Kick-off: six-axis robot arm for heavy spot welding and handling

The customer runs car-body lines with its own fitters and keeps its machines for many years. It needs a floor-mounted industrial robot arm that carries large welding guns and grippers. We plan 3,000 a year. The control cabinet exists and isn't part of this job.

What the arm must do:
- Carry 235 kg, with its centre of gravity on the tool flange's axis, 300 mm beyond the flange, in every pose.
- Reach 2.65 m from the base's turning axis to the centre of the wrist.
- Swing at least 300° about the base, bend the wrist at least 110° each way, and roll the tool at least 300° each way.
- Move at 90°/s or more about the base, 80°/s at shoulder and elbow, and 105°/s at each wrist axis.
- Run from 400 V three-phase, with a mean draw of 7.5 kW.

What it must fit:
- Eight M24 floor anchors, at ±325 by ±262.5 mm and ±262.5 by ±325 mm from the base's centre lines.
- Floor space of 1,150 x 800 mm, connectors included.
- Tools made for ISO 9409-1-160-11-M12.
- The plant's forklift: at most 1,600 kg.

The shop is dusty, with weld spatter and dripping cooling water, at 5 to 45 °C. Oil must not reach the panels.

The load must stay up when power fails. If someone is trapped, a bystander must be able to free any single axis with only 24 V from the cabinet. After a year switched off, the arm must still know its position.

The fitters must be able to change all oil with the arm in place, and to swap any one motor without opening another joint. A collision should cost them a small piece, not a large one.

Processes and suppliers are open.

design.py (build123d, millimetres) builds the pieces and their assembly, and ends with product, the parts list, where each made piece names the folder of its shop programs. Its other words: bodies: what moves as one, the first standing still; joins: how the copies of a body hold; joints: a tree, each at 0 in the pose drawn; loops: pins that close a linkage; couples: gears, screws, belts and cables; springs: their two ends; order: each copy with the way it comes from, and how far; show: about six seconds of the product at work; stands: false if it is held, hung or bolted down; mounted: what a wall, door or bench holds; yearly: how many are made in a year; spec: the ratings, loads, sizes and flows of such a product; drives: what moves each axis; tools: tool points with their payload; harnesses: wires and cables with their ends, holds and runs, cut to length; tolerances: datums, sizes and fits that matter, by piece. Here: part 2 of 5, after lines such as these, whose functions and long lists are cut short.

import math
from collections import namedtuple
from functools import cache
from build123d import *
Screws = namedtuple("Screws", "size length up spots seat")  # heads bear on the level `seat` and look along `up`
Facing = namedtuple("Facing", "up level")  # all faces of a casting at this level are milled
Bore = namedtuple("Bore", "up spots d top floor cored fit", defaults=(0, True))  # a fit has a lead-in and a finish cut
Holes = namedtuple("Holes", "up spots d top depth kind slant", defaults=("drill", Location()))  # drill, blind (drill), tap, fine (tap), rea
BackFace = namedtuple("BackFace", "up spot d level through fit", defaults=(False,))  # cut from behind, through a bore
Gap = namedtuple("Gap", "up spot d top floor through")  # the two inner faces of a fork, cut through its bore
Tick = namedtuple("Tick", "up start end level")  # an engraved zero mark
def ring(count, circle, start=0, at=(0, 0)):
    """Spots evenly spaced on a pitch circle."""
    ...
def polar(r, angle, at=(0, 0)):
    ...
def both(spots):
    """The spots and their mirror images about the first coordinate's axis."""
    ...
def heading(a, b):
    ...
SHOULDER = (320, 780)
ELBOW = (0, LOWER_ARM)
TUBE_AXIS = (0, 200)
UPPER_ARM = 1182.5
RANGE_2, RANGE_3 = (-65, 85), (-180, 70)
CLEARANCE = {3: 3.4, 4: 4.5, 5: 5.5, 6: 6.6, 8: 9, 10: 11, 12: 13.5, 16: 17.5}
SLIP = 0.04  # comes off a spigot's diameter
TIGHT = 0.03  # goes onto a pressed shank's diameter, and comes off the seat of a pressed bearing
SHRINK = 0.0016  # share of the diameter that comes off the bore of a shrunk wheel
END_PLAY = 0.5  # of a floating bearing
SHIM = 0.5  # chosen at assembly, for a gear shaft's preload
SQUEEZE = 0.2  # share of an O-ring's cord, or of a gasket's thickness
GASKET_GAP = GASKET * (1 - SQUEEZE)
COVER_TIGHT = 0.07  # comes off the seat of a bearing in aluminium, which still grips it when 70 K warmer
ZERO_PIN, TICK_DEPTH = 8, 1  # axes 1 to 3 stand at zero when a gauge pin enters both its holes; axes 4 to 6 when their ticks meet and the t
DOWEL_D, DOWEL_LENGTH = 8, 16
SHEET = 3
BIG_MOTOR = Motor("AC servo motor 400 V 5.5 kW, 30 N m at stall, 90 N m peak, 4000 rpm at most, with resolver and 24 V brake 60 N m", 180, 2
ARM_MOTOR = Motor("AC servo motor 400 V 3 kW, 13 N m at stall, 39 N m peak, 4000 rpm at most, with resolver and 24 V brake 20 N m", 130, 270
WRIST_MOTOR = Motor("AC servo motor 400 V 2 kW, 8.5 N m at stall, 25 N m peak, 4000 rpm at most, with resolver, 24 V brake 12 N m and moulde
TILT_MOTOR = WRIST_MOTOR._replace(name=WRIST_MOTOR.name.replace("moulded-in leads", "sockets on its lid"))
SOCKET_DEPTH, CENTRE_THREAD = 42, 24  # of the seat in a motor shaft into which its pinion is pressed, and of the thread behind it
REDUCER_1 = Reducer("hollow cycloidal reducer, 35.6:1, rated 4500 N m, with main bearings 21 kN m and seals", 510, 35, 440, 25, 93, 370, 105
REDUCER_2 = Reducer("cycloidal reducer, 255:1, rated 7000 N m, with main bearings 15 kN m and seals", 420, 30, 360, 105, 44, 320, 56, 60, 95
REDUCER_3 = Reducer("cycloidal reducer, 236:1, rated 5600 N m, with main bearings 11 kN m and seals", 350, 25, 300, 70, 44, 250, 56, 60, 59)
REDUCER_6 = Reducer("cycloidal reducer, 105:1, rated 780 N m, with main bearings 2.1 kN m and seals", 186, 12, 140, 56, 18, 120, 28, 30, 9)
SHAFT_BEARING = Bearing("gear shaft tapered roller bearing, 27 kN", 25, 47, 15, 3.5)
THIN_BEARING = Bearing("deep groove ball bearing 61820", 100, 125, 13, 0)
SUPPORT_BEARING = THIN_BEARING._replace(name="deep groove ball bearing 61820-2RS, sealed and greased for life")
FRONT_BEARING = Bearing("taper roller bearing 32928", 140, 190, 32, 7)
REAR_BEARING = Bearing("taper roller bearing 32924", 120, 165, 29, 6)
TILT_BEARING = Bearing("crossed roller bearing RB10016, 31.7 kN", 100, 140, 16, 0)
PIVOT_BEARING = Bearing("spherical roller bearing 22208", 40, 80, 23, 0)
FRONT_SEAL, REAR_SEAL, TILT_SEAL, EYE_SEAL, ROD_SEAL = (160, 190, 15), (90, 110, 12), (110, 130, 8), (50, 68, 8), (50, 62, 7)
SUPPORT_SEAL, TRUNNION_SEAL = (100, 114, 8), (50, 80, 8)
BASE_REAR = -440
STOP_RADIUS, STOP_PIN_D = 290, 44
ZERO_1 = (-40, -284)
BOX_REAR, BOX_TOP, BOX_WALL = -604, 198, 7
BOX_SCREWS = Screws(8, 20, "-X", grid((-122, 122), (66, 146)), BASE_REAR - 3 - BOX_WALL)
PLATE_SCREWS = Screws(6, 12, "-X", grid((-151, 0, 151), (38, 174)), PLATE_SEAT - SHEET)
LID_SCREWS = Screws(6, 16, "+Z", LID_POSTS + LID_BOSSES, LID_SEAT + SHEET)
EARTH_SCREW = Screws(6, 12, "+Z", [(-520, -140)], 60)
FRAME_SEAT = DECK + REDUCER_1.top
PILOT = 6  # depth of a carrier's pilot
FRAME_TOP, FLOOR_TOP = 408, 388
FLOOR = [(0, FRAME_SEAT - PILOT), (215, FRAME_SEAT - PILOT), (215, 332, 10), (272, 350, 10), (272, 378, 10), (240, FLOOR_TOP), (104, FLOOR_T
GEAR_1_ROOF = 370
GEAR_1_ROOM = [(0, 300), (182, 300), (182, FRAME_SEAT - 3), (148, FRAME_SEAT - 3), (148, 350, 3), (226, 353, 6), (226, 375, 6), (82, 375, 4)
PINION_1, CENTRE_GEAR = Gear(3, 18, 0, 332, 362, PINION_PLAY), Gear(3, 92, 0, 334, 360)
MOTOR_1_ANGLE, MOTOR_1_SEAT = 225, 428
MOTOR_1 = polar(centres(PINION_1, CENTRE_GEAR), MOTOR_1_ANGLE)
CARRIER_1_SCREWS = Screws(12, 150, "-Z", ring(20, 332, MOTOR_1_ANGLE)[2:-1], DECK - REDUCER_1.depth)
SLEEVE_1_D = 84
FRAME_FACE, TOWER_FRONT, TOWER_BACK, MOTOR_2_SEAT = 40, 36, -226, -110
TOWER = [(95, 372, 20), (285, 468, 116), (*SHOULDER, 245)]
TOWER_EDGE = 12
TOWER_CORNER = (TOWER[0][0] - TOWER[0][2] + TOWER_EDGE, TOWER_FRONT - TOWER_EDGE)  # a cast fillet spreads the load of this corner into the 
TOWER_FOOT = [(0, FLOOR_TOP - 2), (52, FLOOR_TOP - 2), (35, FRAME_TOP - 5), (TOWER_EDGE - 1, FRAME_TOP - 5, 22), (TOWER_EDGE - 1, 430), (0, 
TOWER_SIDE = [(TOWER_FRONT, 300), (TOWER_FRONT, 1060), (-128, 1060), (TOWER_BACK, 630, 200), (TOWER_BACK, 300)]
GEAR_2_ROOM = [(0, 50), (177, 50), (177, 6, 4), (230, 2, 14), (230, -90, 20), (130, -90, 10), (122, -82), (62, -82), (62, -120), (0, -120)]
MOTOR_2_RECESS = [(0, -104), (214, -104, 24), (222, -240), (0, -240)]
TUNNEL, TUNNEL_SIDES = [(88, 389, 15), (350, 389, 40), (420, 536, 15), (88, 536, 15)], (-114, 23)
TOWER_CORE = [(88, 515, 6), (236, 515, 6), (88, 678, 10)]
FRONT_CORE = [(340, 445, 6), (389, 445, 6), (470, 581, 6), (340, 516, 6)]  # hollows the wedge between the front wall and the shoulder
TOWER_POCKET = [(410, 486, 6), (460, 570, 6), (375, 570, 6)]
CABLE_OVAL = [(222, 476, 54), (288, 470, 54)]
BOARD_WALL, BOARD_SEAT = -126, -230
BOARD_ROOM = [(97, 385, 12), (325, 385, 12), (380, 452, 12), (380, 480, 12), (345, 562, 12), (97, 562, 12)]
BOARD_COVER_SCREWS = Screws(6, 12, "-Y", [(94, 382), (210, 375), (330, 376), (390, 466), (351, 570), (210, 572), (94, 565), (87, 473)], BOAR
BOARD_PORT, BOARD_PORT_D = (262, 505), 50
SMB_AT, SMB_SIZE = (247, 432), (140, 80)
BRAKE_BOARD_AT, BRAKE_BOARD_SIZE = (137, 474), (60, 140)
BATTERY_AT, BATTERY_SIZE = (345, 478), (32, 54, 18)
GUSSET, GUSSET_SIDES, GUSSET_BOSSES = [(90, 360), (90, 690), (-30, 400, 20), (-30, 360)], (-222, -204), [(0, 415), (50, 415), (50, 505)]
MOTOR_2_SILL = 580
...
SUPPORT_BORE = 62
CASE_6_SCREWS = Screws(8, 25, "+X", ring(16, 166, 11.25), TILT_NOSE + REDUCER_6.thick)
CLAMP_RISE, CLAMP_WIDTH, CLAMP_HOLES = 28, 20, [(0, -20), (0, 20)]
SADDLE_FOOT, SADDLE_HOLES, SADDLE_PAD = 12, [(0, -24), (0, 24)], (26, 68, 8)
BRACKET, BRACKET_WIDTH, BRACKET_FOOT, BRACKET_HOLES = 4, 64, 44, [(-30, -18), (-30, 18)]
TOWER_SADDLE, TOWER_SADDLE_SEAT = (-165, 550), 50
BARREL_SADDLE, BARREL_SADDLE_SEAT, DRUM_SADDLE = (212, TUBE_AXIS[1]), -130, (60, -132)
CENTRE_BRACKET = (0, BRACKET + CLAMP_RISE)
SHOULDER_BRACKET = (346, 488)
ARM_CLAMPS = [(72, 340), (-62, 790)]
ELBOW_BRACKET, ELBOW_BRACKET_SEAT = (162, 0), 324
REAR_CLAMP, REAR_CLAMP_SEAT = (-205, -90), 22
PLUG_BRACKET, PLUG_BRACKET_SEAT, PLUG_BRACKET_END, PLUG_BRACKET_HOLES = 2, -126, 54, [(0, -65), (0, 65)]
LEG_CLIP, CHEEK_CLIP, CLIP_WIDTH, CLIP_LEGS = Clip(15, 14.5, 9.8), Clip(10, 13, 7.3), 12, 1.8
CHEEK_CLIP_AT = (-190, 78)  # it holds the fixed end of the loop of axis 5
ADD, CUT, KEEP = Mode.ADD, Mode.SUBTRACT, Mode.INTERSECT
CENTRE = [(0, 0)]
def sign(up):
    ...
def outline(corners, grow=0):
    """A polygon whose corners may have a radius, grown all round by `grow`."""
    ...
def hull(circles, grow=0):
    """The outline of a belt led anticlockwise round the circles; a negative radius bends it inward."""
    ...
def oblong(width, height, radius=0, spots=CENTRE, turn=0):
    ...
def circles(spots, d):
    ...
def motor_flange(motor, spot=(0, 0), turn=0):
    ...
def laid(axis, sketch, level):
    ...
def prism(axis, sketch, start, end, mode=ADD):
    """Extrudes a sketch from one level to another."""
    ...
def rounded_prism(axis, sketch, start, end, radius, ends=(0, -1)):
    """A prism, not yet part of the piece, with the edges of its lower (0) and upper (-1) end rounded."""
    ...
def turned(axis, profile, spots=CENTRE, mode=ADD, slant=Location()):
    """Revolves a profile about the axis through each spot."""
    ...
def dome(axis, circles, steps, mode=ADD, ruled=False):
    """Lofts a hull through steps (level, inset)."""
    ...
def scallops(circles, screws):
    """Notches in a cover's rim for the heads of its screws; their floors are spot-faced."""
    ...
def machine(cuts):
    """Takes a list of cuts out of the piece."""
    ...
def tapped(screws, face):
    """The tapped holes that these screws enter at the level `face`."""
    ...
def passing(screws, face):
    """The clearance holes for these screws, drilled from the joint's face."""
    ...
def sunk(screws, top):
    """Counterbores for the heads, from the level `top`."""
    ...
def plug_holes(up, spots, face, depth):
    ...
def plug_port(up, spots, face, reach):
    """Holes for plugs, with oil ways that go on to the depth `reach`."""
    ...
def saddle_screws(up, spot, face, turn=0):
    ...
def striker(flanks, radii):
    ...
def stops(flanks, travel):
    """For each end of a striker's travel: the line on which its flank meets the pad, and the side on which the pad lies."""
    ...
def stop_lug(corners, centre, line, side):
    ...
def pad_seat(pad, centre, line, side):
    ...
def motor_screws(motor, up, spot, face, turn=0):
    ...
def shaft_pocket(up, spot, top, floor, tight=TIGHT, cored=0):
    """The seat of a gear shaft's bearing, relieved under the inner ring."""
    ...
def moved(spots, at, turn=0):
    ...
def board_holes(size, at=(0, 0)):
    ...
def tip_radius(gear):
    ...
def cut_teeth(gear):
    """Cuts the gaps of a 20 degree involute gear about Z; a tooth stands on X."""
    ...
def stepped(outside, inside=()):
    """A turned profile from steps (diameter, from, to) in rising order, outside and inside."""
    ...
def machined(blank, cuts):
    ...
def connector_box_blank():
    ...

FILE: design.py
CONNECTOR_BOX_CUTS = [Facing("+Z", BOX_TOP), tapped(LID_SCREWS, BOX_TOP), Facing("+Z", EARTH_SCREW.seat), tapped(EARTH_SCREW, EARTH_SCREW.seat),
                      Facing("+X", BASE_REAR), passing(BOX_SCREWS, BASE_REAR),
                      Facing("-X", BOX_REAR), tapped(PLATE_SCREWS, BOX_REAR)._replace(depth=13)]


def make_connector_box():
    return machined(connector_box_blank(), CONNECTOR_BOX_CUTS)


MOTOR_1_SCREWS = motor_screws(BIG_MOTOR, "+Z", MOTOR_1, MOTOR_1_SEAT, 45)
MOTOR_2_SCREWS = motor_screws(BIG_MOTOR, "-Y", SHOULDER, MOTOR_2_SEAT)
PIVOT_SCREWS = [Screws(6, 16, up, ring(4, 72, 45, BALANCER_PIVOT), BALANCER_Y + sign(up) * (PIVOT_SEAT + 5)) for up in ("+Y", "-Y")]
CENTRE_BRACKET_SCREWS = Screws(6, 12, "+Z", moved(BRACKET_HOLES, CENTRE_BRACKET, -90), FRAME_TOP + BRACKET)
SHOULDER_BRACKET_SCREWS = Screws(6, 12, "+Y", moved(BRACKET_HOLES, SHOULDER_BRACKET, 180), FRAME_FACE + BRACKET)
STANDOFF_SPOTS = board_holes(SMB_SIZE, SMB_AT) + board_holes(BRAKE_BOARD_SIZE, BRAKE_BOARD_AT)
BATTERY_SCREWS = Screws(3, 8, "-Y", moved([(0, -33), (0, 33)], BATTERY_AT), BOARD_WALL - 3 - 2)
STOPS_2, STOPS_3 = stops(STRIKER_2, RANGE_2), stops(STRIKER_3, RANGE_3)
PAD_2_SEATS, PAD_3_SEATS = [pad_seat(PAD_2, SHOULDER, *stop) for stop in STOPS_2], [pad_seat(PAD_3, ELBOW, *stop) for stop in STOPS_3]
STOP_PAD_SCREWS = Screws(6, 12, "+Z", STOP_PAD_HOLES, 4)


@cache
def frame_blank():
    with BuildPart() as tower:
        prism("Y", hull(TOWER), TOWER_BACK - 10, TOWER_FRONT + 10)
        prism("X", outline(TOWER_SIDE), 0, 600, KEEP)
        flanks = [face for face in tower.faces() if abs(face.normal_at().Y) > 0.5]
        rims = [edge for face in flanks for edge in face.edges()]
        fillet([edge for edge in rims if rims.count(edge) == 1], TOWER_EDGE)
    with BuildPart() as cradle:
        prism("Y", hull(CRADLE_SIDE), -60, 450)
        prism("X", outline(CRADLE_END), -450, 0, KEEP)
    with BuildPart() as recess:
        turned("Y", MOTOR_2_RECESS, [SHOULDER])
        split(bisect_by=Plane.XY.offset(MOTOR_2_SILL))
    with BuildPart() as frame:
        turned("Z", FLOOR)
        add([tower.part, cradle.part])
        turned("Z", TOWER_FOOT, [TOWER_CORNER])
        add(rounded_prism("Y", outline(GUSSET), *GUSSET_SIDES, 5))
        turned("Y", [(0, GUSSET_SIDES[0]), (12, GUSSET_SIDES[0]), (9, BOARD_SEAT), (0, BOARD_SEAT)], GUSSET_BOSSES)
        prism("Z", motor_flange(BIG_MOTOR, MOTOR_1, 45), 356, MOTOR_1_SEAT)
        prism("Z", circles(CENTRE, 106) + oblong(66, 50, 8, moved([(0, 22)], CENTRE_BRACKET)), FLOOR_TOP, FRAME_TOP)
        prism("Z", hull([(STOP_RADIUS, 0, 42), (205, 0, 30)]), STOP_PIN_SEAT + 3, 395)
        prism("Z", circles(STOP_PIN_SCREW.spots, 80), STOP_PIN_SEAT, STOP_PIN_SEAT + 3)
        prism("Y", circles([LEVEL_1_PLUG], 28), LEVEL_1_SEAT, -235)
        prism("Z", hull([(*ZERO_1, 13), (ZERO_1[0], -250, 20)]), 354, 374)
        prism("Y", oblong(*LIFT_PAD, LIFT_PADS), LIFT_FACE, -40)
        # axis 2: seats of reducer and motor, stop lugs
        add(recess.part, mode=CUT)
        prism("Y", motor_flange(BIG_MOTOR, SHOULDER), MOTOR_2_SEAT, -100)
        prism("Y", circles(FRAME_PLUGS, 30), MOTOR_2_SEAT, -100)
        prism("Y", circles([SHOULDER], REDUCER_2.flange), 30, FRAME_FACE)
        for stop in STOPS_2:
            prism("Y", stop_lug(LUG_2, SHOULDER, *stop), -12, HUB_FACE - 3)
        prism("Y", hull([(*moved([ZERO_2], SHOULDER)[0], 14), (*polar(215, heading((0, 0), ZERO_2), SHOULDER), 32)]), 14, TOWER_FRONT - 2)
        prism("Y", circles(RIM_BOSSES, 22), RIM_BOSS_FACE, -140)
        prism("Y", circles([RECESS_BOSS], 22), MOTOR_2_SEAT, -100)
        prism("Y", outline(TOWER_EAR), *TOWER_EAR_SIDES)
        turned("Y", GEAR_2_ROOM, [SHOULDER], CUT)
        # cable tunnel and board recess
        prism("Y", outline(BOARD_ROOM, 32), -300, TOWER_BACK - 1, CUT)
        prism("Y", outline(BOARD_ROOM, 19), BOARD_SEAT, -208)
        add(rounded_prism("Y", outline(BOARD_ROOM), BOARD_SEAT, BOARD_WALL, 5, [-1]), mode=CUT)
        prism("Y", circles(STANDOFF_SPOTS + BATTERY_SCREWS.spots, 10), BOARD_WALL - 3, BOARD_WALL)
        add(rounded_prism("Y", outline(TUNNEL), *TUNNEL_SIDES, 8), mode=CUT)
        for sides in ((TUNNEL_SIDES[0] + 2, TUNNEL_SIDES[1] - 19), (-202, BOARD_WALL - 2)):
            prism("Y", outline(TOWER_CORE, -1), *sides, CUT)
        prism("Y", outline(FRONT_CORE), TUNNEL_SIDES[0] + 2, TUNNEL_SIDES[1] - 9, CUT)
        prism("Z", circles(STOP_PIN_SCREW.spots, 24), 380, 405)
        prism("Y", outline(TOWER_POCKET), TOWER_BACK, BOARD_WALL, CUT)
        prism("Y", hull(CABLE_OVAL), 0, 50, CUT)
        prism("Y", circles([BOARD_PORT], BOARD_PORT_D), BOARD_WALL, -100, CUT)
        prism("X", oblong(104, 104, 25, [(-40, 474)]), 60, 110, CUT)
        prism("Y", oblong(40, 62, 8, moved([(-26, 0)], SHOULDER_BRACKET, 180)), 24, FRAME_FACE)
        prism("X", oblong(*SADDLE_PAD, [TOWER_SADDLE]), TOWER_SADDLE_SEAT, 80)
        # axis 1: rooms of centre gear and pinion
        turned("Z", GEAR_1_ROOM, mode=CUT)
        turned("Z", [(0, 320), (36, 320, 4), (36, 362), (62, 370, 4), (62, 440), (0, 440)], [MOTOR_1], CUT)
    return frame.part


def pivot_cuts(screws):
    level = lambda out: BALANCER_Y + sign(screws.up) * out
    return [Bore(screws.up, [BALANCER_PIVOT], PIVOT_FLANGE_D + 1, level(EAR_OUTSIDE), level(PIVOT_SEAT), 0, False),
            Bore(screws.up, [BALANCER_PIVOT], PIVOT_SHANK, level(PIVOT_SEAT), level(EAR_INSIDE - 1)), tapped(screws, level(PIVOT_SEAT))]


FRAME_CUTS = [
    Facing("-Z", FRAME_SEAT - PILOT), Facing("-Z", STOP_PIN_SEAT), Bore("-Z", CENTRE, REDUCER_1.carrier, FRAME_SEAT - PILOT, FRAME_SEAT, 290),
    Bore("-Z", CENTRE, THIN_BEARING.outside, GEAR_1_ROOF, GEAR_1_ROOF + THIN_BEARING.width + END_PLAY, 78), Bore("-Z", CENTRE, 116, 383, 385, 78, False),
    tapped(CARRIER_1_SCREWS, FRAME_SEAT), Bore("-Z", STOP_PIN_SCREW.spots, STOP_PIN_D, STOP_PIN_SEAT, STOP_PIN_END),
    tapped(STOP_PIN_SCREW, STOP_PIN_END), Holes("-Z", [ZERO_1], ZERO_PIN, 354, 21, "ream"),
    Facing("+Z", MOTOR_1_SEAT), Facing("+Z", FRAME_TOP), Bore("+Z", [MOTOR_1], BIG_MOTOR.pilot, MOTOR_1_SEAT, MOTOR_1_SEAT - 8, 124), tapped(MOTOR_1_SCREWS, MOTOR_1_SEAT),
    Bore("+Z", CENTRE, SLEEVE_1_D + 10, FRAME_TOP, FRAME_TOP - 5, 78, False), Bore("+Z", CENTRE, SLEEVE_1_D, FRAME_TOP - 5, 384, 78), tapped(CENTRE_BRACKET_SCREWS, FRAME_TOP),
    Bore("+Z", [FLOOR_PLUG], 26, FLOOR_TOP, FLOOR_TOP - 1, 0, False), plug_holes("+Z", [FLOOR_PLUG], FLOOR_TOP - 1, 21),
    Facing("+Y", FRAME_FACE), Bore("+Y", [SHOULDER], REDUCER_2.body, FRAME_FACE, FRAME_FACE - 18, 354), tapped(CASE_2_SCREWS, FRAME_FACE),
    tapped(SHOULDER_BRACKET_SCREWS, FRAME_FACE), Holes("+Y", moved([ZERO_2], SHOULDER), ZERO_PIN, TOWER_FRONT - 2, 21, "ream"),
    Facing("-Y", BOARD_SEAT), Facing("-Y", BOARD_WALL - 3), Facing("-Y", MOTOR_2_SEAT), Bore("-Y", [SHOULDER], BIG_MOTOR.pilot, MOTOR_2_SEAT, MOTOR_2_SEAT + 8, 124),
    tapped(MOTOR_2_SCREWS, MOTOR_2_SEAT), plug_holes("-Y", FRAME_PLUGS, MOTOR_2_SEAT, 30), tapped(BOARD_COVER_SCREWS, BOARD_SEAT),
    Holes("-Y", GUSSET_BOSSES, 8, BOARD_SEAT, 14, "tap"), Holes("-Y", RIM_BOSSES, 8, RIM_BOSS_FACE, 14, "tap"), Holes("-Y", [RECESS_BOSS], 8, MOTOR_2_SEAT, 11, "tap"),
    Facing("-Y", LEVEL_1_SEAT), *plug_port("-Y", [LEVEL_1_PLUG], LEVEL_1_SEAT, 52), Holes("-Y", [spot for pad in LIFT_PADS for spot in moved(LIFT_HOLES, pad)], 12, LIFT_FACE, 20, "tap")]
FRAME_PIVOT_CUTS = [cut for screws in PIVOT_SCREWS for cut in pivot_cuts(screws)]
FRAME_JIG_HOLES = [Holes("-Y", STANDOFF_SPOTS + BATTERY_SCREWS.spots, 3, BOARD_WALL - 3, 8, "tap"), tapped(saddle_screws("-X", TOWER_SADDLE, TOWER_SADDLE_SEAT), TOWER_SADDLE_SEAT),
                   Holes("-Y", TOWER_EAR_HOLES, 8, TOWER_EAR_SIDES[0], 12, "tap"), *[tapped(STOP_PAD_SCREWS, 0)._replace(slant=where) for where in PAD_2_SEATS]]


def make_frame():
    return machined(frame_blank(), [*FRAME_CUTS, *FRAME_PIVOT_CUTS, *FRAME_JIG_HOLES])


def arm_section(z, rear, front, inner, swell=0, wall=0):
    """The lower arm across its length: a box with two broad facets on its outer side. All walls but the inner one are thicker by `swell`."""
    rim = wall + swell
    rear, front, inner, outer = rear + rim, front - rim, inner + wall, ARM_OUTSIDE - rim
    wide, deep = ARM_FACET[0] - 0.7 * wall, ARM_FACET[1] - 0.4 * wall
    side, top = (radius - wall + 3 * swell for radius in (24, 30))
    return laid("Z", outline([(rear, inner, 24 - wall), (front, inner, 24 - wall), (front, outer - deep, side), (front - wide, outer, top),
                              (rear + wide, outer, top), (rear, outer - deep, side)]), z)


BUFFER_SCREWS = Screws(6, 20, "+X", moved(DAMPER_HOLES, (BUFFER_Y, BUFFER_HEIGHT)), BUFFER_SEAT + 10)
ARM_CLAMP_SEAT = ARM_OUTSIDE - 22
ARM_CLAMP_SCREWS = Screws(6, 30, "+Y", [spot for at in ARM_CLAMPS for spot in moved(CLAMP_HOLES, at, 90)], ARM_OUTSIDE)


@cache
def lower_arm_blank():
    with BuildPart() as arm:
        loft([arm_section(*row) for row in ARM_ROWS])
        turned("Y", [(0, HUB_FACE), (172, HUB_FACE), (172, HUB_FACE + 4), (HUB_R, HUB_FACE + 4, 6), (HUB_R, 305), (0, 305)])
        turned("Y", [(0, CUP_FACE), (138, CUP_FACE), (138, CUP_FACE + 3), (CUP_R, CUP_FACE + 3, 6), (CUP_R, 300), (0, 300)], [ELBOW])
        extrude(Rot(0, SCOOP_LEAN, 0) * laid("X", outline(SHOULDER_SCOOP), 0), 320, both=True, mode=CUT)
        prism("X", outline(ELBOW_SLOPE), -250, 250, CUT)
        # fork for the balancer's eye, stop lugs of axis 3, bosses
        add(rounded_prism("Y", hull([(*EYE_PIN, LUG_R), (*polar(120, CRANK_ANGLE), 68)]), LUG_BACK, LUG_FACE - 3, 5))
        for stop in STOPS_3:
            prism("Y", stop_lug(LUG_3, ELBOW, *stop), LUG_3_TOP, CUP_FACE + 20)
        prism("X", oblong(DAMPER[0] + 8, DAMPER[1] + 8, 8, [(BUFFER_Y, BUFFER_HEIGHT)]), BUFFER_SEAT - 12, BUFFER_SEAT)
        turned("Y", [(0, 172), (11, 172, 2), (18, 186), (0, 186)], ARM_BOSSES)
        turned("Y", [(0, ARM_OUTSIDE - 2), (16, ARM_OUTSIDE - 2), (11, ARM_OUTSIDE + 5), (0, ARM_OUTSIDE + 5)], DRESS_BOSSES)
        prism("Y", oblong(*ARM_PAD, ARM_PADS), ARM_OUTSIDE - 2, ARM_OUTSIDE + 3)
        # the hollow, open into both cups
        loft([arm_section(*row, wall=ARM_WALL) for row in ARM_ROOM_ROWS], mode=CUT)
        # the striker of axis 2, on a foot that goes through the wall
        prism("Y", striker(STRIKER_2, STRIKER_2_RADII), STRIKER_2_TOP, HUB_FACE + 10)
        add(rounded_prism("Y", outline([(*polar(r, angle), 8) for r, angle in ((172, 58), (282, 69), (282, 87), (172, 98))]), HUB_FACE + 6, 156, 3))
        for spots, r, screws, window, faced, top in ((CENTRE, HUB_BORE, CARRIER_2_SCREWS, HUB_WINDOW, HUB_SEAT_D, 310), ([ELBOW], CUP_BORE, CARRIER_3_SCREWS, CUP_WINDOW, CUP_SEAT_D, 400)):
            floor = screws.seat + 2
            groove = [(faced / 2 - RUN_OUT, floor), (faced / 2, floor - RUN_OUT, 2), (faced / 2 + RUN_OUT, floor)]
            turned("Y", [(0, 0), (window / 2, 0), (window / 2, floor), *groove, (r, floor, 8), (r, top), (0, top)], spots, CUT)
        prism("Y", hull([(*EYE_PIN, 95), (*polar(CRANK + 15, CRANK_ANGLE + 27), 40)]), BALANCER_Y - LUG_GAP / 2 - 3, BALANCER_Y + LUG_GAP / 2 + 3, CUT)
        prism("Y", circles([EYE_PIN], 104), LUG_FACE - 3, 320, CUT)
        for start, end in ((BALANCER_Y - LUG_GAP / 2 - 5, BALANCER_Y - LUG_GAP / 2 + 2.5), (BALANCER_Y + LUG_GAP / 2 - 2.5, LUG_FACE)):
            prism("Y", circles([EYE_PIN], 2 * LUG_BOSS_R), start, end)
        for side in (1, -1):  # the flanks of the inner bosses slope, so that facing leaves no square edge
            turned("Y", [(r, BALANCER_Y + side * (LUG_GAP / 2 + out)) for r, out in ((0, 0), (LUG_BOSS_R, 0), (LUG_BOSS_R + 4, 4), (0, 4))], [EYE_PIN])
        prism("Y", circles([EYE_PIN], 34), EYE_SHAFT_END + 2, LUG_FACE, CUT)
        for window in ARM_WINDOWS:
            prism("Y", hull(window), 160, 210, CUT)
        prism("Y", oblong(66, 30, 8, ARM_CLAMPS), ARM_CLAMP_SEAT, ARM_OUTSIDE - 5)
    return arm.part


LOWER_ARM_CUTS = [
    Facing("-Y", HUB_FACE), Facing("-Y", CUP_FACE), Bore("-Y", CENTRE, REDUCER_2.carrier, HUB_FACE, HUB_FACE + PILOT, HUB_WINDOW),
    Bore("-Y", [ELBOW], REDUCER_3.carrier, CUP_FACE, CUP_FACE + PILOT, CUP_WINDOW),
    BackFace("-Y", (0, 0), HUB_SEAT_D, CARRIER_2_SCREWS.seat, HUB_WINDOW), BackFace("-Y", ELBOW, CUP_SEAT_D, CARRIER_3_SCREWS.seat, CUP_WINDOW),
    passing(CARRIER_2_SCREWS, HUB_FACE + PILOT), passing(CARRIER_3_SCREWS, CUP_FACE + PILOT),
    Facing("-Y", STRIKER_2_TOP), Facing("-Y", LUG_3_TOP), Holes("-Y", [ZERO_2], ZERO_PIN, STRIKER_2_TOP, 14, "ream"), Holes("-Y", moved([ZERO_3], ELBOW), ZERO_PIN, LUG_3_TOP, 14, "ream"),
    Facing("+Y", ARM_OUTSIDE + 5), Holes("+Y", DRESS_BOSSES, 10, ARM_OUTSIDE + 5, 19, "tap"),
    Facing("+Y", LUG_FACE), Bore("+Y", [EYE_PIN], PIVOT_BEARING.bore, LUG_FACE, EYE_SHAFT_END - 1, 34), tapped(EYE_SHAFT_SCREW, EYE_SHAFT_END - 1),
    Gap("+Y", EYE_PIN, 60, BALANCER_Y + LUG_GAP / 2, BALANCER_Y - LUG_GAP / 2, PIVOT_BEARING.bore)]
SCREW_WAYS = [Holes("-Y", ARM_CLAMP_SCREWS.spots[k:k + 2], 9, skin, 20) for k, skin in ((0, 156), (2, 180))]  # for the screws that hold it on the mill
SCREW_WAY_MOUTH = 11
LOWER_ARM_JIG_HOLES = [Holes("+Y", ARM_CLAMP_SCREWS.spots, CLEARANCE[6], ARM_OUTSIDE, 24),
                       tapped(BUFFER_SCREWS, BUFFER_SEAT)._replace(depth=22), *[tapped(STOP_PAD_SCREWS, 0)._replace(slant=where) for where in PAD_3_SEATS]]


def make_lower_arm():
    with BuildPart() as arm:
        add(lower_arm_blank())
        machine(LOWER_ARM_CUTS + LOWER_ARM_JIG_HOLES + SCREW_WAYS)
        for ways in SCREW_WAYS:  # countersinks
            turned("Y", [(0, ways.top + SCREW_WAY_MOUTH / 2), (SCREW_WAY_MOUTH / 2, ways.top), (SCREW_WAY_MOUTH / 2, ways.top - 5), (0, ways.top - 5)], ways.spots, CUT)
    return arm.part


@cache
def balancer_housing_blank():
    with BuildPart() as housing:
        turned("X", BALANCER_SKIN)
        for side in (1, -1):
            turned("Y", [(r, side * y) for r, y in ((0, 158), (TRUNNION_D / 2 + 8, 158), (TRUNNION_D / 2, TRUNNION_FACE), (37, TRUNNION_FACE), (37, TRUNNION_FLOOR + 11), (0, TRUNNION_FLOOR + 11))])
            for above in (1, -1):
                prism("Z", outline([(x, side * y) for x, y in TRUNNION_RIB]), *(above * z for z in TRUNNION_RIB_SIDES))
        prism("Y", hull([(75, 186, 14), (50, 170, 2), (100, 170, 2)]), -9, 9)  # lifting eye
        prism("Y", circles([(75, 187)], 12), -9, 9, CUT)
    return housing.part


BALANCER_HOUSING_CUTS = [
    Facing("-X", BALANCER_REAR), tapped(END_COVER_SCREWS, BALANCER_REAR),
    Facing("+X", BALANCER_NOSE), Bore("+X", CENTRE, 80, BALANCER_NOSE, SPRING_SEAT - 1, 74), tapped(GUIDE_SCREWS, BALANCER_NOSE)._replace(depth=BALANCER_NOSE - SPRING_SEAT + 3),
    *[cut for up in ("+Y", "-Y") for face in [sign(up) * TRUNNION_FACE] for floor in [sign(up) * TRUNNION_FLOOR]
      for cut in (Facing(up, face), Bore(up, CENTRE, PIVOT_BEARING.outside - TIGHT, face, floor), Bore(up, CENTRE, 68, floor, floor - sign(up) * 1.5, 0, False))]]


def make_balancer_housing():
    return machined(balancer_housing_blank(), [BALANCER_TIES, *BALANCER_HOUSING_CUTS])


MOTOR_3_SCREWS = motor_screws(BIG_MOTOR, "-Y", (0, 0), MOTOR_3_SEAT)

MOTOR_4_SCREWS = motor_screws(ARM_MOTOR, "+X", MOTOR_4, MOTOR_4_SEAT)
ELBOW_BRACKET_SCREWS = Screws(6, 12, "+Z", moved(BRACKET_HOLES, ELBOW_BRACKET), ELBOW_BRACKET_SEAT + BRACKET)
REAR_BRACKET_SCREWS = Screws(6, 12, "-Z", moved(BRACKET_HOLES, REAR_CLAMP, -90), REAR_CLAMP_SEAT - BRACKET)
DRUM_PLUGS = [(0, -108), (-108, 0)]  # drain; fill and level


@cache
def arm_housing_blank():
    with BuildPart() as housing:
        turned("X", BARREL, [TUBE_AXIS])
        add(rounded_prism("X", hull(GEAR_CASE), GEAR_4_SPLIT, GEAR_4_FRONT, 24, [-1]))
        prism("X", motor_flange(ARM_MOTOR, MOTOR_4), GEAR_4_FLOOR, MOTOR_4_SEAT)
        # rails for the user's equipment, seats of the cable brackets
        prism("Z", oblong(250, 18, 0, [(-30, -48), (-30, 48)]), 290, LOAD_PAD - 5)
        prism("Z", oblong(44, 62, 8, moved([(-24, 0)], ELBOW_BRACKET)), 300, ELBOW_BRACKET_SEAT)
        prism("Z", oblong(60, 40, 8, moved([(-26, 0)], REAR_CLAMP, -90)), REAR_CLAMP_SEAT, 56)
        prism("Y", circles([MOTOR_SIDE_BOSS], 26), MOTOR_SIDE_FACE, -70)
        turned("X", BARREL_ROOM, [TUBE_AXIS], CUT)
        prism("Z", circles(LOAD_HOLES, 32), 290, LOAD_PAD)
        turned("Y", DRUM)
        prism("Y", outline(DRUM_KEEL), DRUM_KEEL_FACE, 48)
        prism("Y", motor_flange(BIG_MOTOR), MOTOR_3_SEAT, -40)
        prism("Y", circles(DRUM_PLUGS, 28), MOTOR_3_SEAT, -30)
        # striker on its root, ear for the gauge pin, bosses, pads of the cable saddles
        prism("Y", striker(STRIKER_3, STRIKER_3_RADII), 100, CUP_FACE - 3)
        loft([laid("Y", striker((STRIKER_3[0] - 4, STRIKER_3[1] + 4), (150, r)), y) for r, y in ((168, 56), (224, 96), (224, HOUSING_FACE - 5))], ruled=True)
        prism("Y", hull([(*ZERO_3, 14), (*polar(160, heading((0, 0), ZERO_3)), 28)]), HOUSING_FACE - 25, HOUSING_FACE - 5)
        prism("Y", circles(SIDE_BOSSES, 26), 98, HOUSING_FACE)
        prism("Y", oblong(*SADDLE_PAD, [BARREL_SADDLE], 90), BARREL_SADDLE_SEAT, -106)
        prism("Y", oblong(*SADDLE_PAD, [DRUM_SADDLE]), MOTOR_3_SEAT, 90)
        turned("Y", DRUM_ROOM, mode=CUT)
        turned("X", SPINDLE_ROOM, [TUBE_AXIS], CUT)
        add(rounded_prism("X", hull(GEAR_CASE, -GEAR_CASE_RIM), GEAR_4_SPLIT, GEAR_4_FLOOR, 5, [-1]), mode=CUT)
        prism("X", circles([MOTOR_4], ARM_MOTOR.pilot - 6), GEAR_4_FLOOR, MOTOR_4_SEAT, CUT)
        # a dent in the gear case lets the lower arm's stop lugs pass
        for wall, mode in ((8, ADD), (0, CUT)):
            with BuildPart(mode=mode):
                prism("Y", circles(CENTRE, 2 * (STRIKER_3_RADII[1] + 5 + wall)), LUG_3_TOP - 3 - wall, CUP_FACE + 5)
                prism("X", hull(GEAR_CASE, -15 if wall else 1), GEAR_4_SPLIT, GEAR_4_FRONT - 2 * wall, KEEP)
    return housing.part


ARM_HOUSING_CUTS = [
    Facing("+Y", HOUSING_FACE), Bore("+Y", CENTRE, REDUCER_3.body, HOUSING_FACE, HOUSING_FACE - 18, REDUCER_3.body - 6), tapped(CASE_3_SCREWS, HOUSING_FACE),
    Holes("+Y", [ZERO_3], ZERO_PIN, HOUSING_FACE - 5, 21, "ream"), Holes("+Y", SIDE_BOSSES, 10, HOUSING_FACE, 15, "tap"),
    Facing("-Y", MOTOR_3_SEAT), Bore("-Y", CENTRE, BIG_MOTOR.pilot, MOTOR_3_SEAT, MOTOR_3_SEAT + 8, 124), tapped(MOTOR_3_SCREWS, MOTOR_3_SEAT),
    *plug_port("-Y", DRUM_PLUGS, MOTOR_3_SEAT, 75), tapped(saddle_screws("-Y", DRUM_SADDLE, MOTOR_3_SEAT), MOTOR_3_SEAT),
    Facing("-X", GEAR_4_SPLIT), Bore("-X", [TUBE_AXIS], REAR_BEARING.outside - TIGHT, GEAR_4_FLOOR, REAR_BEARING_SEAT, 152),
    *shaft_pocket("-X", SHAFT_4_AT, GEAR_4_FLOOR, GEAR_4_FLOOR + SHAFT_BEARING.width), tapped(COVER_4_SCREWS, GEAR_4_SPLIT),
    Holes("-X", GEAR_CASE_DOWELS, DOWEL_D, GEAR_4_SPLIT, DOWEL_LENGTH / 2, "ream"),
    Facing("+X", MOTOR_4_SEAT), Bore("+X", [MOTOR_4], ARM_MOTOR.pilot, MOTOR_4_SEAT, MOTOR_4_SEAT - 8, ARM_MOTOR.pilot - 6), tapped(MOTOR_4_SCREWS, MOTOR_4_SEAT),
    Facing("+Z", LOAD_PAD), Facing("+Z", ELBOW_BRACKET_SEAT), Holes("+Z", LOAD_HOLES, 12, LOAD_PAD, 20, "tap"), tapped(ELBOW_BRACKET_SCREWS, ELBOW_BRACKET_SEAT),
    Tick("+Z", (HOUSING_NOSE - 15, 0), (HOUSING_NOSE + 2, 0), TUBE_AXIS[1] + BARREL[-2][0])]
ARM_HOUSING_NOSE_CUTS = [Facing("+X", HOUSING_NOSE), Bore("+X", [TUBE_AXIS], FRONT_BEARING.outside - TIGHT, HOUSING_NOSE, FRONT_BEARING_SEAT, 176)]
ARM_HOUSING_JIG_HOLES = [tapped(REAR_BRACKET_SCREWS, REAR_CLAMP_SEAT), tapped(saddle_screws("-Y", BARREL_SADDLE, BARREL_SADDLE_SEAT, 90), BARREL_SADDLE_SEAT),
                         Holes("-Y", [MOTOR_SIDE_BOSS], 10, MOTOR_SIDE_FACE, 15, "tap")]


def make_arm_housing():
    return machined(arm_housing_blank(), [*ARM_HOUSING_CUTS, *ARM_HOUSING_NOSE_CUTS, *ARM_HOUSING_JIG_HOLES])


COVER_4_PLUGS = [(-122, 112), (-126, 288)]  # drain; fill and level
SLEEVE_4_RING_FLOOR = SLEEVE_4_SEAT + SLEEVE_4_RING[1] * (1 - SQUEEZE)


@cache
def gear_cover_blank():
    with BuildPart() as cover:
        dome("X", GEAR_CASE, COVER_4_DOME)
        scallops(GEAR_CASE, COVER_4_SCREWS)
        turned("X", [(0, -305), (112, -305), (102, COVER_4_BOSS, 10), (0, COVER_4_BOSS)], [TUBE_AXIS])
        for angle in range(0, 360, 45):
            extrude(laid("X", oblong(34, 15, 5, [polar(108, angle, TUBE_AXIS)], angle), -305), 26, dir=(-1, 0, 0), taper=4)
        dome("X", GEAR_CASE, COVER_4_ROOM, CUT, ruled=True)
        turned("X", [(0, -300), (96, -300), (92, COVER_4_BOSS + 9, 6), (0, COVER_4_BOSS + 9)], [TUBE_AXIS], CUT)
        turned("X", [(48, COVER_4_SEAL), (64, COVER_4_SEAL), (66, COVER_4_BOSS + 5), (47, COVER_4_BOSS + 5)], [TUBE_AXIS])
        turned("X", [(18, SHAFT_4.start - 3), (38, SHAFT_4.start - 3), (40, -306), (16, -306)], [SHAFT_4_AT])
    return cover.part


GEAR_COVER_CUTS = [
    Facing("+X", GEAR_4_SPLIT), Bore("+X", [TUBE_AXIS], REAR_SEAL[1], COVER_4_SEAL, COVER_4_SEAL - REAR_SEAL[2], 94),
    *shaft_pocket("+X", SHAFT_4_AT, SHAFT_4.start - 3, SHAFT_4.start - SHAFT_BEARING.width - SHIM, COVER_TIGHT, 34), passing(COVER_4_SCREWS, GEAR_4_SPLIT),
    Holes("+X", GEAR_CASE_DOWELS, DOWEL_D, GEAR_4_SPLIT, DOWEL_LENGTH / 2 + 1, "ream"),
    sunk(COVER_4_SCREWS, COVER_4_SCREWS.seat - 1), Bore("-X", [TUBE_AXIS], SLEEVE_4_FLANGE + 2, COVER_4_BOSS, SLEEVE_4_SEAT, 0, False),
    Bore("-X", [TUBE_AXIS], SLEEVE_4_D + 2.6 * SLEEVE_4_RING[1], SLEEVE_4_SEAT, SLEEVE_4_RING_FLOOR, 0, False), Bore("-X", [TUBE_AXIS], SLEEVE_4_D, SLEEVE_4_RING_FLOOR, COVER_4_BOSS + 10, 0, False),
    tapped(SLEEVE_4_SCREWS, SLEEVE_4_SEAT),
    Bore("-X", COVER_4_PLUGS, 26, COVER_4_BACK, COVER_4_BACK + 1, 0, False), plug_holes("-X", COVER_4_PLUGS, COVER_4_BACK + 1, 12)]


def make_gear_cover():
    return machined(gear_cover_blank(), GEAR_COVER_CUTS)


TUBE_JOURNALS = [(REAR_SEAL[0], TUBE_TAIL, -278), (TUBE_THREAD, -278, -254), (TUBE_GEAR_SEAT, -254, TUBE_SHOULDER), (REAR_JOURNAL, TUBE_SHOULDER, -140),
                 (126, -140, 198), (FRONT_JOURNAL, 198, FRONT_BEARING_SEAT + FRONT_BEARING.width), (FRONT_SEAL[0], FRONT_BEARING_SEAT + FRONT_BEARING.width, 258)]
FRONT_BEARING_CORNER = 2  # of the cone's bore, ISO 355
TUBE_FILLETS = dict(zip(TUBE_JOURNALS[-3:], (5, 1.6, 3)))  # at the shoulders that carry the wrist's bending moment
TUBE_FLANGE = [(WRIST_FLANGE_D, WRIST_SCREWS.seat, TUBE_END), (WRIST_PILOT - SLIP, TUBE_END, TUBE_END + 5)]
TUBE_RELIEF = (TUBE_THREAD - 3, -258, -254)
WINDOW_SCREWS = [Screws(5, 12, up, WINDOW_SPOTS, sign(up) * (WINDOW_FACE + GASKET_GAP + SHEET)) for up in ("+Y", "-Y")]
BLANKING_SCREWS = [Screws(5, 12, up, moved(BLANKING_HOLES, BLANKING_AT), sign(up) * (BLANKING_FACE + SHEET)) for up in ("+Y", "-Y")]
WRIST_DOWEL = [(0, 93)]


@cache
def arm_tube_blank(stock=0):
    """The tube with `stock` on all that is turned."""
    spindle = [(d / 2 + stock, x - stock) for d, *ends in TUBE_JOURNALS for x in ends]
    flange = [(d / 2 + stock, x + (stock if x >= TUBE_END else 0)) for d, *ends in TUBE_FLANGE for x in ends]
    skin = [(TUBE_SKIN[0][0], spindle[-1][1]), *TUBE_SKIN[1:]]
    room = [(TUBE_ROOM[0][0], flange[-1][1]), *TUBE_ROOM[1:-1], (TUBE_ROOM[-1][0], spindle[0][1])]
    with BuildPart() as tube:
        turned("X", spindle + skin + flange + room)
        if not stock:
            shoulders = [(d / 2, x) for d, x, _ in TUBE_JOURNALS] + [(d / 2, x) for d, _, x in TUBE_FLANGE]
            rims = lambda *spots: [edge for edge in tube.edges().filter_by(GeomType.CIRCLE) if any(math.dist((edge.radius, edge.arc_center.X), at) < 0.01 for at in spots)]
            chamfer(rims(*shoulders), 1)
            for (d, _, x), radius in TUBE_FILLETS.items():
                fillet(rims((d / 2, x)), radius)
        for side in (1, -1):
            prism("Y", hull(WINDOW_COVER, 4), side * 70, side * WINDOW_FACE)
            prism("Y", oblong(BLANKING_SIZE[0] + 6, BLANKING_SIZE[1] + 6, 10, [BLANKING_AT]), side * 74, side * BLANKING_FACE)
        prism("Y", hull(WINDOW), -100, 100, CUT)
    return tube.part


ARM_TUBE_CUTS = [cut for window, blanking in zip(WINDOW_SCREWS, BLANKING_SCREWS) for up in [window.up]
                 for cut in (Facing(up, sign(up) * WINDOW_FACE), Facing(up, sign(up) * BLANKING_FACE), tapped(window, sign(up) * WINDOW_FACE), tapped(blanking, sign(up) * BLANKING_FACE)._replace(depth=16))]
ARM_TUBE_CUTS += [Tick("+Z", (TUBE_SKIN[0][1] - 2, 0), (TUBE_SKIN[0][1] + 12, 0), TUBE_SKIN[0][0])]
ARM_TUBE_JIG_HOLES = [passing(WRIST_SCREWS, TUBE_END), Holes("+X", WRIST_DOWEL, DOWEL_D, TUBE_END, DOWEL_LENGTH / 2, "ream")]


def key_outline(key, spot=(0, 0), turn=0):
    with BuildSketch() as sketch:
        with Locations(spot):
            SlotOverall(key[2], key[0], rotation=turn)
    return sketch.sketch


def make_arm_tube():
    with BuildPart() as tube:
        add(arm_tube_blank())
        machine(ARM_TUBE_CUTS + ARM_TUBE_JIG_HOLES)
        d, start, end = TUBE_RELIEF
        turned("X", [(d / 2, start), (TUBE_THREAD / 2, start), (TUBE_THREAD / 2, end), (d / 2, end)], mode=CUT)
        prism("Z", key_outline(TUBE_KEY, (TUBE_KEY_AT, 0)), TUBE_GEAR_SEAT / 2 - TUBE_KEY[3], TUBE_GEAR_SEAT, CUT)
    return tube.part


MOTOR_5_SCREWS = motor_screws(TILT_MOTOR, "-Y", MOTOR_5, MOTOR_5_SEAT)
MOTOR_6_SCREWS = motor_screws(WRIST_MOTOR, "-X", (0, 0), MOTOR_6_SEAT)
PLUG_BRACKET_SCREWS = Screws(5, 12, "-Y", moved(PLUG_BRACKET_HOLES, MOTOR_5), PLUG_BRACKET_SEAT - PLUG_BRACKET)
CLIP_SCREW = Screws(5, 12, "+Z", CENTRE, CLIP_LEGS)
CABLE_ROOM_BOSSES = [*PLUG_BRACKET_SCREWS.spots, CHEEK_CLIP_AT]
TILT_CORE = 108


def wrist_section(x, width, height, corner, wall=0):
    return laid("X", oblong(width - 2 * wall, height - 2 * wall, corner - wall), x)


@cache
def wrist_housing_blank():
    with BuildPart() as room:
        loft([wrist_section(*row, WRIST_WALL) for row in WRIST_ROWS])
        prism("Z", outline([(-505, -95), (FORK_THROAT - THROAT_WALL, -95, 30), (FORK_THROAT - THROAT_WALL, MOTOR_5_SEAT - 2, 14), (-505, MOTOR_5_SEAT - 2)]), -150, 150, KEEP)
    with BuildPart() as wrist:
        loft([wrist_section(*row) for row in WRIST_ROWS])
        turned("X", [(0, WRIST_REAR), (WRIST_FLANGE_D / 2, WRIST_REAR), (WRIST_FLANGE_D / 2, -512, 8), (90, -490), (0, -490)])
        prism("Y", hull(CHEEK), FORK_GAP, GEAR_5_SPLIT)
        prism("Y", hull(CHEEK), CABLE_CHEEK, -FORK_GAP)
        prism("Z", outline(both([(FORK_THROAT, FORK_GAP, 28), (200, FORK_GAP)])), -160, 160, CUT)
        revolve(Rot(0, -RELIEF_SWEEP, 0) * outline(both(FORK_RELIEF)), Axis.Y, 2 * RELIEF_SWEEP, mode=CUT)
        add(room.part, mode=CUT)
        turned("X", [(0, WRIST_REAR), (72, WRIST_REAR), (72, -518), (84, -500), (0, -500)], mode=CUT)
        # gear room in one cheek, cable room in the other
        for side in (1, -1):
            prism("Y", hull(CHEEK, -CHEEK_RIM), side * GEAR_5_FLOOR, side * 140, CUT)
            prism("Y", circles(CENTRE, 240), side * (TILT_FLOOR + 2), side * 140, CUT)
        add(rounded_prism("Y", outline(CHEEK_POCKET), -140, CHEEK_POCKET_FLOOR, 5, [-1]), mode=CUT)
        prism("Y", circles([SHAFT_5B_AT], 76), TILT_FLOOR - 2, 140, CUT)
        prism("Y", circles(CENTRE, TILT_CORE), -140, 140, CUT)
        prism("Y", circles([MOTOR_5], WRIST_MOTOR.pilot - 6), 80, 140, CUT)
        prism("Y", hull(MOTOR_5_HATCH), -140, -80, CUT)
        for x, z in PLUG_BRACKET_SCREWS.spots:
            prism("Y", hull([(x, z, 10), (x, math.copysign(80, z), 16)]), -GEAR_5_FLOOR, -95)
        prism("Y", circles(CABLE_ROOM_BOSSES, 18), PLUG_BRACKET_SEAT, -GEAR_5_FLOOR)
    return wrist.part


THROAT_HOLES = tapped(THROAT_SCREWS, FORK_THROAT)._replace(depth=THROAT_WALL + 3)
COLLAR_HOLES = [Holes("+Z", [(WRIST_REAR + 14, 0)], 6, WRIST_FLANGE_D / 2, 10, "tap", Rot(angle, 0, 0)) for angle in range(45, 360, 90)]  # for the user's hoses
RETAINER_FLOOR = TILT_FLOOR - 0.5  # the bearing's ring stands proud, for the retainer to clamp
WRIST_HOUSING_CUTS = [
    Facing("+Y", GEAR_5_SPLIT), Bore("+Y", CENTRE, 178, TILT_FLOOR + 2, RETAINER_FLOOR, TILT_CORE, False), Bore("+Y", CENTRE, TILT_BEARING.outside, RETAINER_FLOOR, TILT_BEARING_SEAT, TILT_CORE),
    Bore("+Y", CENTRE, TILT_SEAL[1], TILT_BEARING_SEAT, FORK_GAP - 1, TILT_CORE), *shaft_pocket("+Y", SHAFT_5B_AT, TILT_FLOOR - 2, SHAFT_5B.start - SHAFT_BEARING.width),
    *shaft_pocket("+Y", SHAFT_5A_AT, GEAR_5_FLOOR, WHEEL_5A_HUB - SHAFT_BEARING.width), Bore("+Y", [MOTOR_5], WRIST_MOTOR.pilot, GEAR_5_FLOOR, MOTOR_5_SEAT - 3, WRIST_MOTOR.pilot - 6),
    BackFace("+Y", MOTOR_5, 134, MOTOR_5_SEAT, WRIST_MOTOR.pilot, True), Holes("+Y", MOTOR_5_SCREWS.spots, WRIST_MOTOR.screw, GEAR_5_FLOOR, 25, "tap"),
    tapped(RETAINER_SCREWS, RETAINER_FLOOR), tapped(COVER_5_SCREWS, GEAR_5_SPLIT), Holes("+Y", CHEEK_DOWELS, DOWEL_D, GEAR_5_SPLIT, DOWEL_LENGTH / 2, "ream"),
    Facing("-Y", CABLE_CHEEK), Bore("-Y", CENTRE, SUPPORT_BEARING.outside - TIGHT, -TILT_FLOOR - 2, -TILT_BEARING_SEAT, TILT_CORE),
    Bore("-Y", CENTRE, SUPPORT_SEAL[1], -TILT_BEARING_SEAT, 1 - FORK_GAP, TILT_CORE), tapped(CABLE_COVER_SCREWS, CABLE_CHEEK), Tick("+X", (-116, 0), (-98, 0), CHEEK[0][2]),
    Facing("-Y", PLUG_BRACKET_SEAT), tapped(PLUG_BRACKET_SCREWS, PLUG_BRACKET_SEAT)._replace(spots=CABLE_ROOM_BOSSES),
    Facing("-X", WRIST_REAR), Bore("-X", CENTRE, WRIST_PILOT, WRIST_REAR, WRIST_REAR + 7, 144), tapped(WRIST_SCREWS._replace(seat=WRIST_SCREWS.seat - UPPER_ARM), WRIST_REAR),
    Holes("-X", WRIST_DOWEL, DOWEL_D, WRIST_REAR, DOWEL_LENGTH / 2 + 1, "ream")]


def make_wrist_housing():
    return machined(wrist_housing_blank(), [THROAT_HOLES, *COLLAR_HOLES, *WRIST_HOUSING_CUTS])


COVER_5_PLUGS = [(-192, -44), (-60, 98)]  # fill and level; drain; both with axis 4 at 180 degrees, which leaves the oil room to swell
COVER_5_HOLES = [(-85, -35), (-85, 35)]  # for the user's hoses
COVER_5_DIMPLES = [spot for shaft in (SHAFT_5B_AT, SHAFT_5A_AT) for spot in ring(2, 44, 145, shaft)]
COVER_5_JACKS = [(x, -z) for x, z in CHEEK_DOWELS]  # threads for the screws that push the cover off


@cache
def wrist_gear_cover_blank():
    with BuildPart() as cover:
        dome("Y", CHEEK, COVER_5_DOME)
        scallops(CHEEK, COVER_5_SCREWS)
        # a flat ridge, dished over each shaft
        dome("Y", COVER_5_RIDGE, [(184, -6), (COVER_5_TOP, 0)], ruled=True)
        turned("Y", [(0, 184), (96, 184), (81, COVER_5_TOP), (0, COVER_5_TOP)])
        for spots, r in ((CENTRE, 72), ([SHAFT_5B_AT, SHAFT_5A_AT], 34)):
            turned("Y", [(0, COVER_5_DISHES), (r, COVER_5_DISHES), (r + 4, COVER_5_TOP), (0, COVER_5_TOP)], spots, CUT)
        turned("Y", [(0, 176), (17, 176), (15, COVER_5_CROWN), (0, COVER_5_CROWN)], COVER_5_PLUGS[1:])
        dome("Y", CHEEK, COVER_5_ROOM, CUT, ruled=True)
        for spots, r in (([SHAFT_5B_AT, SHAFT_5A_AT], 37), (COVER_5_HOLES, 9)):
            turned("Y", [(0, SHAFT_5A.end + 3), (r, SHAFT_5A.end + 3), (r + 2, COVER_5_CROWN - 5), (0, COVER_5_CROWN - 5)], spots)
    return cover.part


WRIST_GEAR_COVER_CUTS = [
    Facing("-Y", GEAR_5_SPLIT), *[cut for spot in (SHAFT_5B_AT, SHAFT_5A_AT) for cut in shaft_pocket("-Y", spot, SHAFT_5A.end + 3, SHAFT_5A.end + SHAFT_BEARING.width + SHIM, COVER_TIGHT)],
    passing(COVER_5_SCREWS, GEAR_5_SPLIT), Holes("-Y", CHEEK_DOWELS, DOWEL_D, GEAR_5_SPLIT, 14, "ream"), Holes("-Y", COVER_5_JACKS, 8, GEAR_5_SPLIT, 16, "tap"),
    sunk(COVER_5_SCREWS, COVER_5_SCREWS.seat + 1), Bore("+Y", COVER_5_PLUGS, 26, COVER_5_TOP, COVER_5_CROWN - 1, 0, False), plug_holes("+Y", COVER_5_PLUGS, COVER_5_CROWN - 1, 22),
    Holes("+Y", COVER_5_HOLES, 8, COVER_5_TOP, 14, "tap"), Holes("+Y", COVER_5_DIMPLES, 6, COVER_5_DISHES, 2), Holes("+Y", CHEEK_DOWELS + COVER_5_JACKS, 12, COVER_5_SCREWS.seat + 28, 28, "spot")]


def make_wrist_gear_cover():
    return machined(wrist_gear_cover_blank(), WRIST_GEAR_COVER_CUTS)


@cache
def wrist_cable_cover_blank():
    with BuildPart() as cover:
        dome("Y", CHEEK, CABLE_COVER_DOME)
        scallops(CHEEK, CABLE_COVER_SCREWS)
        dome("Y", CHEEK, CABLE_COVER_ROOM, CUT, ruled=True)
    return cover.part


WRIST_CABLE_COVER_CUTS = [Facing("+Y", CABLE_SPLIT), passing(CABLE_COVER_SCREWS, CABLE_SPLIT), sunk(CABLE_COVER_SCREWS, CABLE_COVER_SCREWS.seat - 1)]


def make_wrist_cable_cover():
    return machined(wrist_cable_cover_blank(), WRIST_CABLE_COVER_CUTS)


@cache
def tilt_housing_blank():
    with BuildPart() as housing:
        add(rounded_prism("Y", outline(TILT_BODY), 3 - TILT_SIDE, TILT_SIDE - 3, 4))
        turned("X", TILT_CONE)
        prism("Y", circles(CENTRE, 114), -TILT_SIDE, TILT_SIDE)
        prism("X", oblong(WRIST_MOTOR.side + 10, WRIST_MOTOR.side + 10, 12), -70, MOTOR_6_SEAT + 3, CUT)
        prism("X", motor_flange(WRIST_MOTOR), MOTOR_6_SEAT, MOTOR_6_SEAT + 3)
        turned("X", TILT_ROOM, mode=CUT)
        prism("Y", circles(CENTRE, SUPPORT_BORE), -TILT_SIDE, 0, CUT)
        prism("X", oblong(*LEAD_CHANNEL[::-1], 3, [(-LEAD_CHANNEL[1] / 2, 0)]), -70, 0, CUT)
    return housing.part


TILT_HOUSING_CUTS = [
    Facing("+X", TILT_NOSE), Bore("+X", CENTRE, REDUCER_6.body, TILT_NOSE, TILT_NOSE - 18, 134), tapped(CASE_6_SCREWS, TILT_NOSE), Holes("+X", CASE_6_DOWEL, DOWEL_D, TILT_NOSE, DOWEL_LENGTH / 2, "ream"),
    Facing("-X", MOTOR_6_SEAT), Bore("-X", CENTRE, WRIST_MOTOR.pilot, MOTOR_6_SEAT, MOTOR_6_SEAT + 6, 74), tapped(MOTOR_6_SCREWS, MOTOR_6_SEAT),
    Facing("+Y", TILT_SIDE), Bore("+Y", CENTRE, TILT_BEARING.bore, TILT_SIDE, TILT_SIDE - PILOT), tapped(TILT_GEAR_SCREWS, TILT_SIDE - PILOT)._replace(depth=21),
    Holes("+Y", TILT_PINS, TILT_PIN_D, TILT_SIDE - PILOT, TILT_PIN_DEPTH + 0.5, "ream"),
    *[cut for up in ("+Z", "-Z") for face in [sign(up) * TILT_PLUG_SEAT] for cut in (Bore(up, [TILT_PLUG], 26, face + sign(up) * 8, face, 0, False), *plug_port(up, [TILT_PLUG], face, 30))],
    Facing("-Y", -TILT_SIDE), Bore("-Y", CENTRE, SUPPORT_BEARING.bore, -TILT_SIDE, PILOT - TILT_SIDE, SUPPORT_BORE), tapped(SUPPORT_SCREWS, PILOT - TILT_SIDE)]


def make_tilt_housing():
    return machined(tilt_housing_blank(), TILT_HOUSING_CUTS)


# ================================================================ gears and shafts, turned about Z; their levels are those of their link
def toothed(gear):
    return 2 * tip_radius(gear), gear.start, gear.end


JOURNAL = SHAFT_BEARING.bore + 0.02  # m6
WHEEL_SEATS = {SHAFT_4: JOURNAL, SHAFT_5A: JOURNAL, SHAFT_5B: 40}
SHANK = SOCKET_DEPTH - 2
MOTOR_1_NOSE = MOTOR_1_SEAT - BIG_MOTOR.nose
CENTRE_GEAR_PILOT = 110
CENTRE_GEAR_BLANK = stepped([toothed(CENTRE_GEAR), (108, CENTRE_GEAR.end, GEAR_1_ROOF), (THIN_BEARING.bore + TIGHT, GEAR_1_ROOF, 383)], [(CENTRE_GEAR_PILOT, CENTRE_GEAR.start, 340), (88, 340, 383)])
PINION_1_BLANK = stepped([toothed(PINION_1), (38, PINION_1.end, MOTOR_1_NOSE), (BIG_MOTOR.socket + TIGHT, MOTOR_1_NOSE, MOTOR_1_NOSE + SHANK)], [(CLEARANCE[8], PINION_1.start, MOTOR_1_NOSE + SHANK)])
PINION_4_BLANK = stepped([toothed(PINION_4), (ARM_MOTOR.socket + TIGHT, PINION_4.end, PINION_4.end + SHANK)])
PINION_5_BLANK = stepped([(TILT_MOTOR.socket + TIGHT, PINION_5.start - SHANK, PINION_5.start), toothed(PINION_5)])
TUBE_GEAR_BLANK = stepped([toothed(TUBE_GEAR), (130, TUBE_GEAR.end, TUBE_SHOULDER)], [(TUBE_GEAR_BORE, TUBE_GEAR.start, TUBE_GEAR.end), (TUBE_GEAR_SEAT + 0.4, TUBE_GEAR.end, TUBE_SHOULDER)])
TILT_GEAR_END, TILT_GEAR_BORE, TILT_JOURNAL = TILT_SIDE - PILOT, 56, TILT_BEARING.bore - 0.02
TILT_GEAR_BLANK = stepped([(TILT_JOURNAL, TILT_GEAR_END, TILT_FLOOR), (114, TILT_FLOOR, TILT_GEAR.start), toothed(TILT_GEAR)],
                          [(TILT_GEAR_BORE, TILT_GEAR_END, TILT_GEAR_SCREWS.seat), (130, TILT_GEAR_SCREWS.seat, TILT_GEAR.end)])


def key_reach(motor):
    """From a pinion's shoulder to the middle of its key, which keeps to the shank's far end."""
    return SHANK - 2 - PINION_KEYS[motor.socket][2] / 2


def wheel_bore(shaft):
    return round(WHEEL_SEATS[shaft] * (1 - SHRINK), 2)


def wheel_blank(gear, shaft, start, end):
    hub = round(1.75 * WHEEL_SEATS[shaft])
    return stepped([(hub, start, gear.start), toothed(gear), (hub, gear.end, end)], [(wheel_bore(shaft), start, end)])


def shaft_blank(gear, start, end):
    """A pinion shaft whose bearings stand outside the levels start and end."""
    shoulder = end if WHEEL_SEATS[gear] > JOURNAL else gear.end
    return stepped([(JOURNAL, start - SHAFT_BEARING.width, gear.start), toothed(gear), (WHEEL_SEATS[gear], gear.end, shoulder), (JOURNAL, shoulder, end + SHAFT_BEARING.width)])


WHEEL_4_BLANK, SHAFT_4_BLANK, KEY_4 = wheel_blank(WHEEL_4, SHAFT_4, SHAFT_4.end, GEAR_4_FLOOR), shaft_blank(SHAFT_4, SHAFT_4.start, GEAR_4_FLOOR), (SHAFT_4.end + GEAR_4_FLOOR) / 2
WHEEL_5A_BLANK, SHAFT_5A_BLANK, KEY_5A = wheel_blank(WHEEL_5A, SHAFT_5A, WHEEL_5A_HUB, SHAFT_5A.start), shaft_blank(SHAFT_5A, WHEEL_5A_HUB, SHAFT_5A.end), (WHEEL_5A_HUB + SHAFT_5A.start) / 2
WHEEL_5B_BLANK, SHAFT_5B_BLANK, KEY_5B = wheel_blank(WHEEL_5B, SHAFT_5B, SHAFT_5B.end, SHAFT_5A.end), shaft_blank(SHAFT_5B, SHAFT_5B.start, SHAFT_5A.end), (SHAFT_5B.end + SHAFT_5A.end) / 2

KEY_SEATS = {  # key, level of its middle, diameter
    **{shaft: (SHAFT_KEY, level, round(WHEEL_SEATS[shaft])) for shaft, level in ((SHAFT_4, KEY_4), (SHAFT_5A, KEY_5A), (SHAFT_5B, KEY_5B))},
    **{pinion: (PINION_KEYS[motor.socket], shoulder + side * key_reach(motor), motor.socket) for pinion, motor, shoulder, side in (
        (PINION_1, BIG_MOTOR, MOTOR_1_NOSE, 1), (PINION_4, ARM_MOTOR, PINION_4.end, 1), (PINION_5, TILT_MOTOR, PINION_5.start, -1))}}


def keyway_top(key, bore):
    return bore / 2 + key[1] - key[3] + 0.3


def cut_keyway(key, bore, start=-500, end=500):
    top = keyway_top(key, bore)
    prism("Z", oblong(top, key[0], 0, [(top / 2, 0)]), start, end, CUT)


def cut_key_seat(key, level, d):
    prism("X", key_outline(key, (0, level), 90), d / 2 - key[3], d / 2 + 0.1, CUT)


def round_piece(profile, holes=()):
    with BuildPart() as piece:
        revolve(Plane.XZ * outline(profile), Axis.Z)
        machine(holes)
    return piece.part


def gear_piece(profile, gear, holes=(), keyway=None):
    """A turned blank with its teeth, and a keyway (key, bore) in its bore or a key seat in its shaft."""
    with BuildPart() as piece:
        revolve(Plane.XZ * outline(profile), Axis.Z)
        machine(holes)
        if keyway:
            cut_keyway(*keyway)
        if gear in KEY_SEATS:
            cut_key_seat(*KEY_SEATS[gear])
        cut_teeth(gear)
    return piece.part
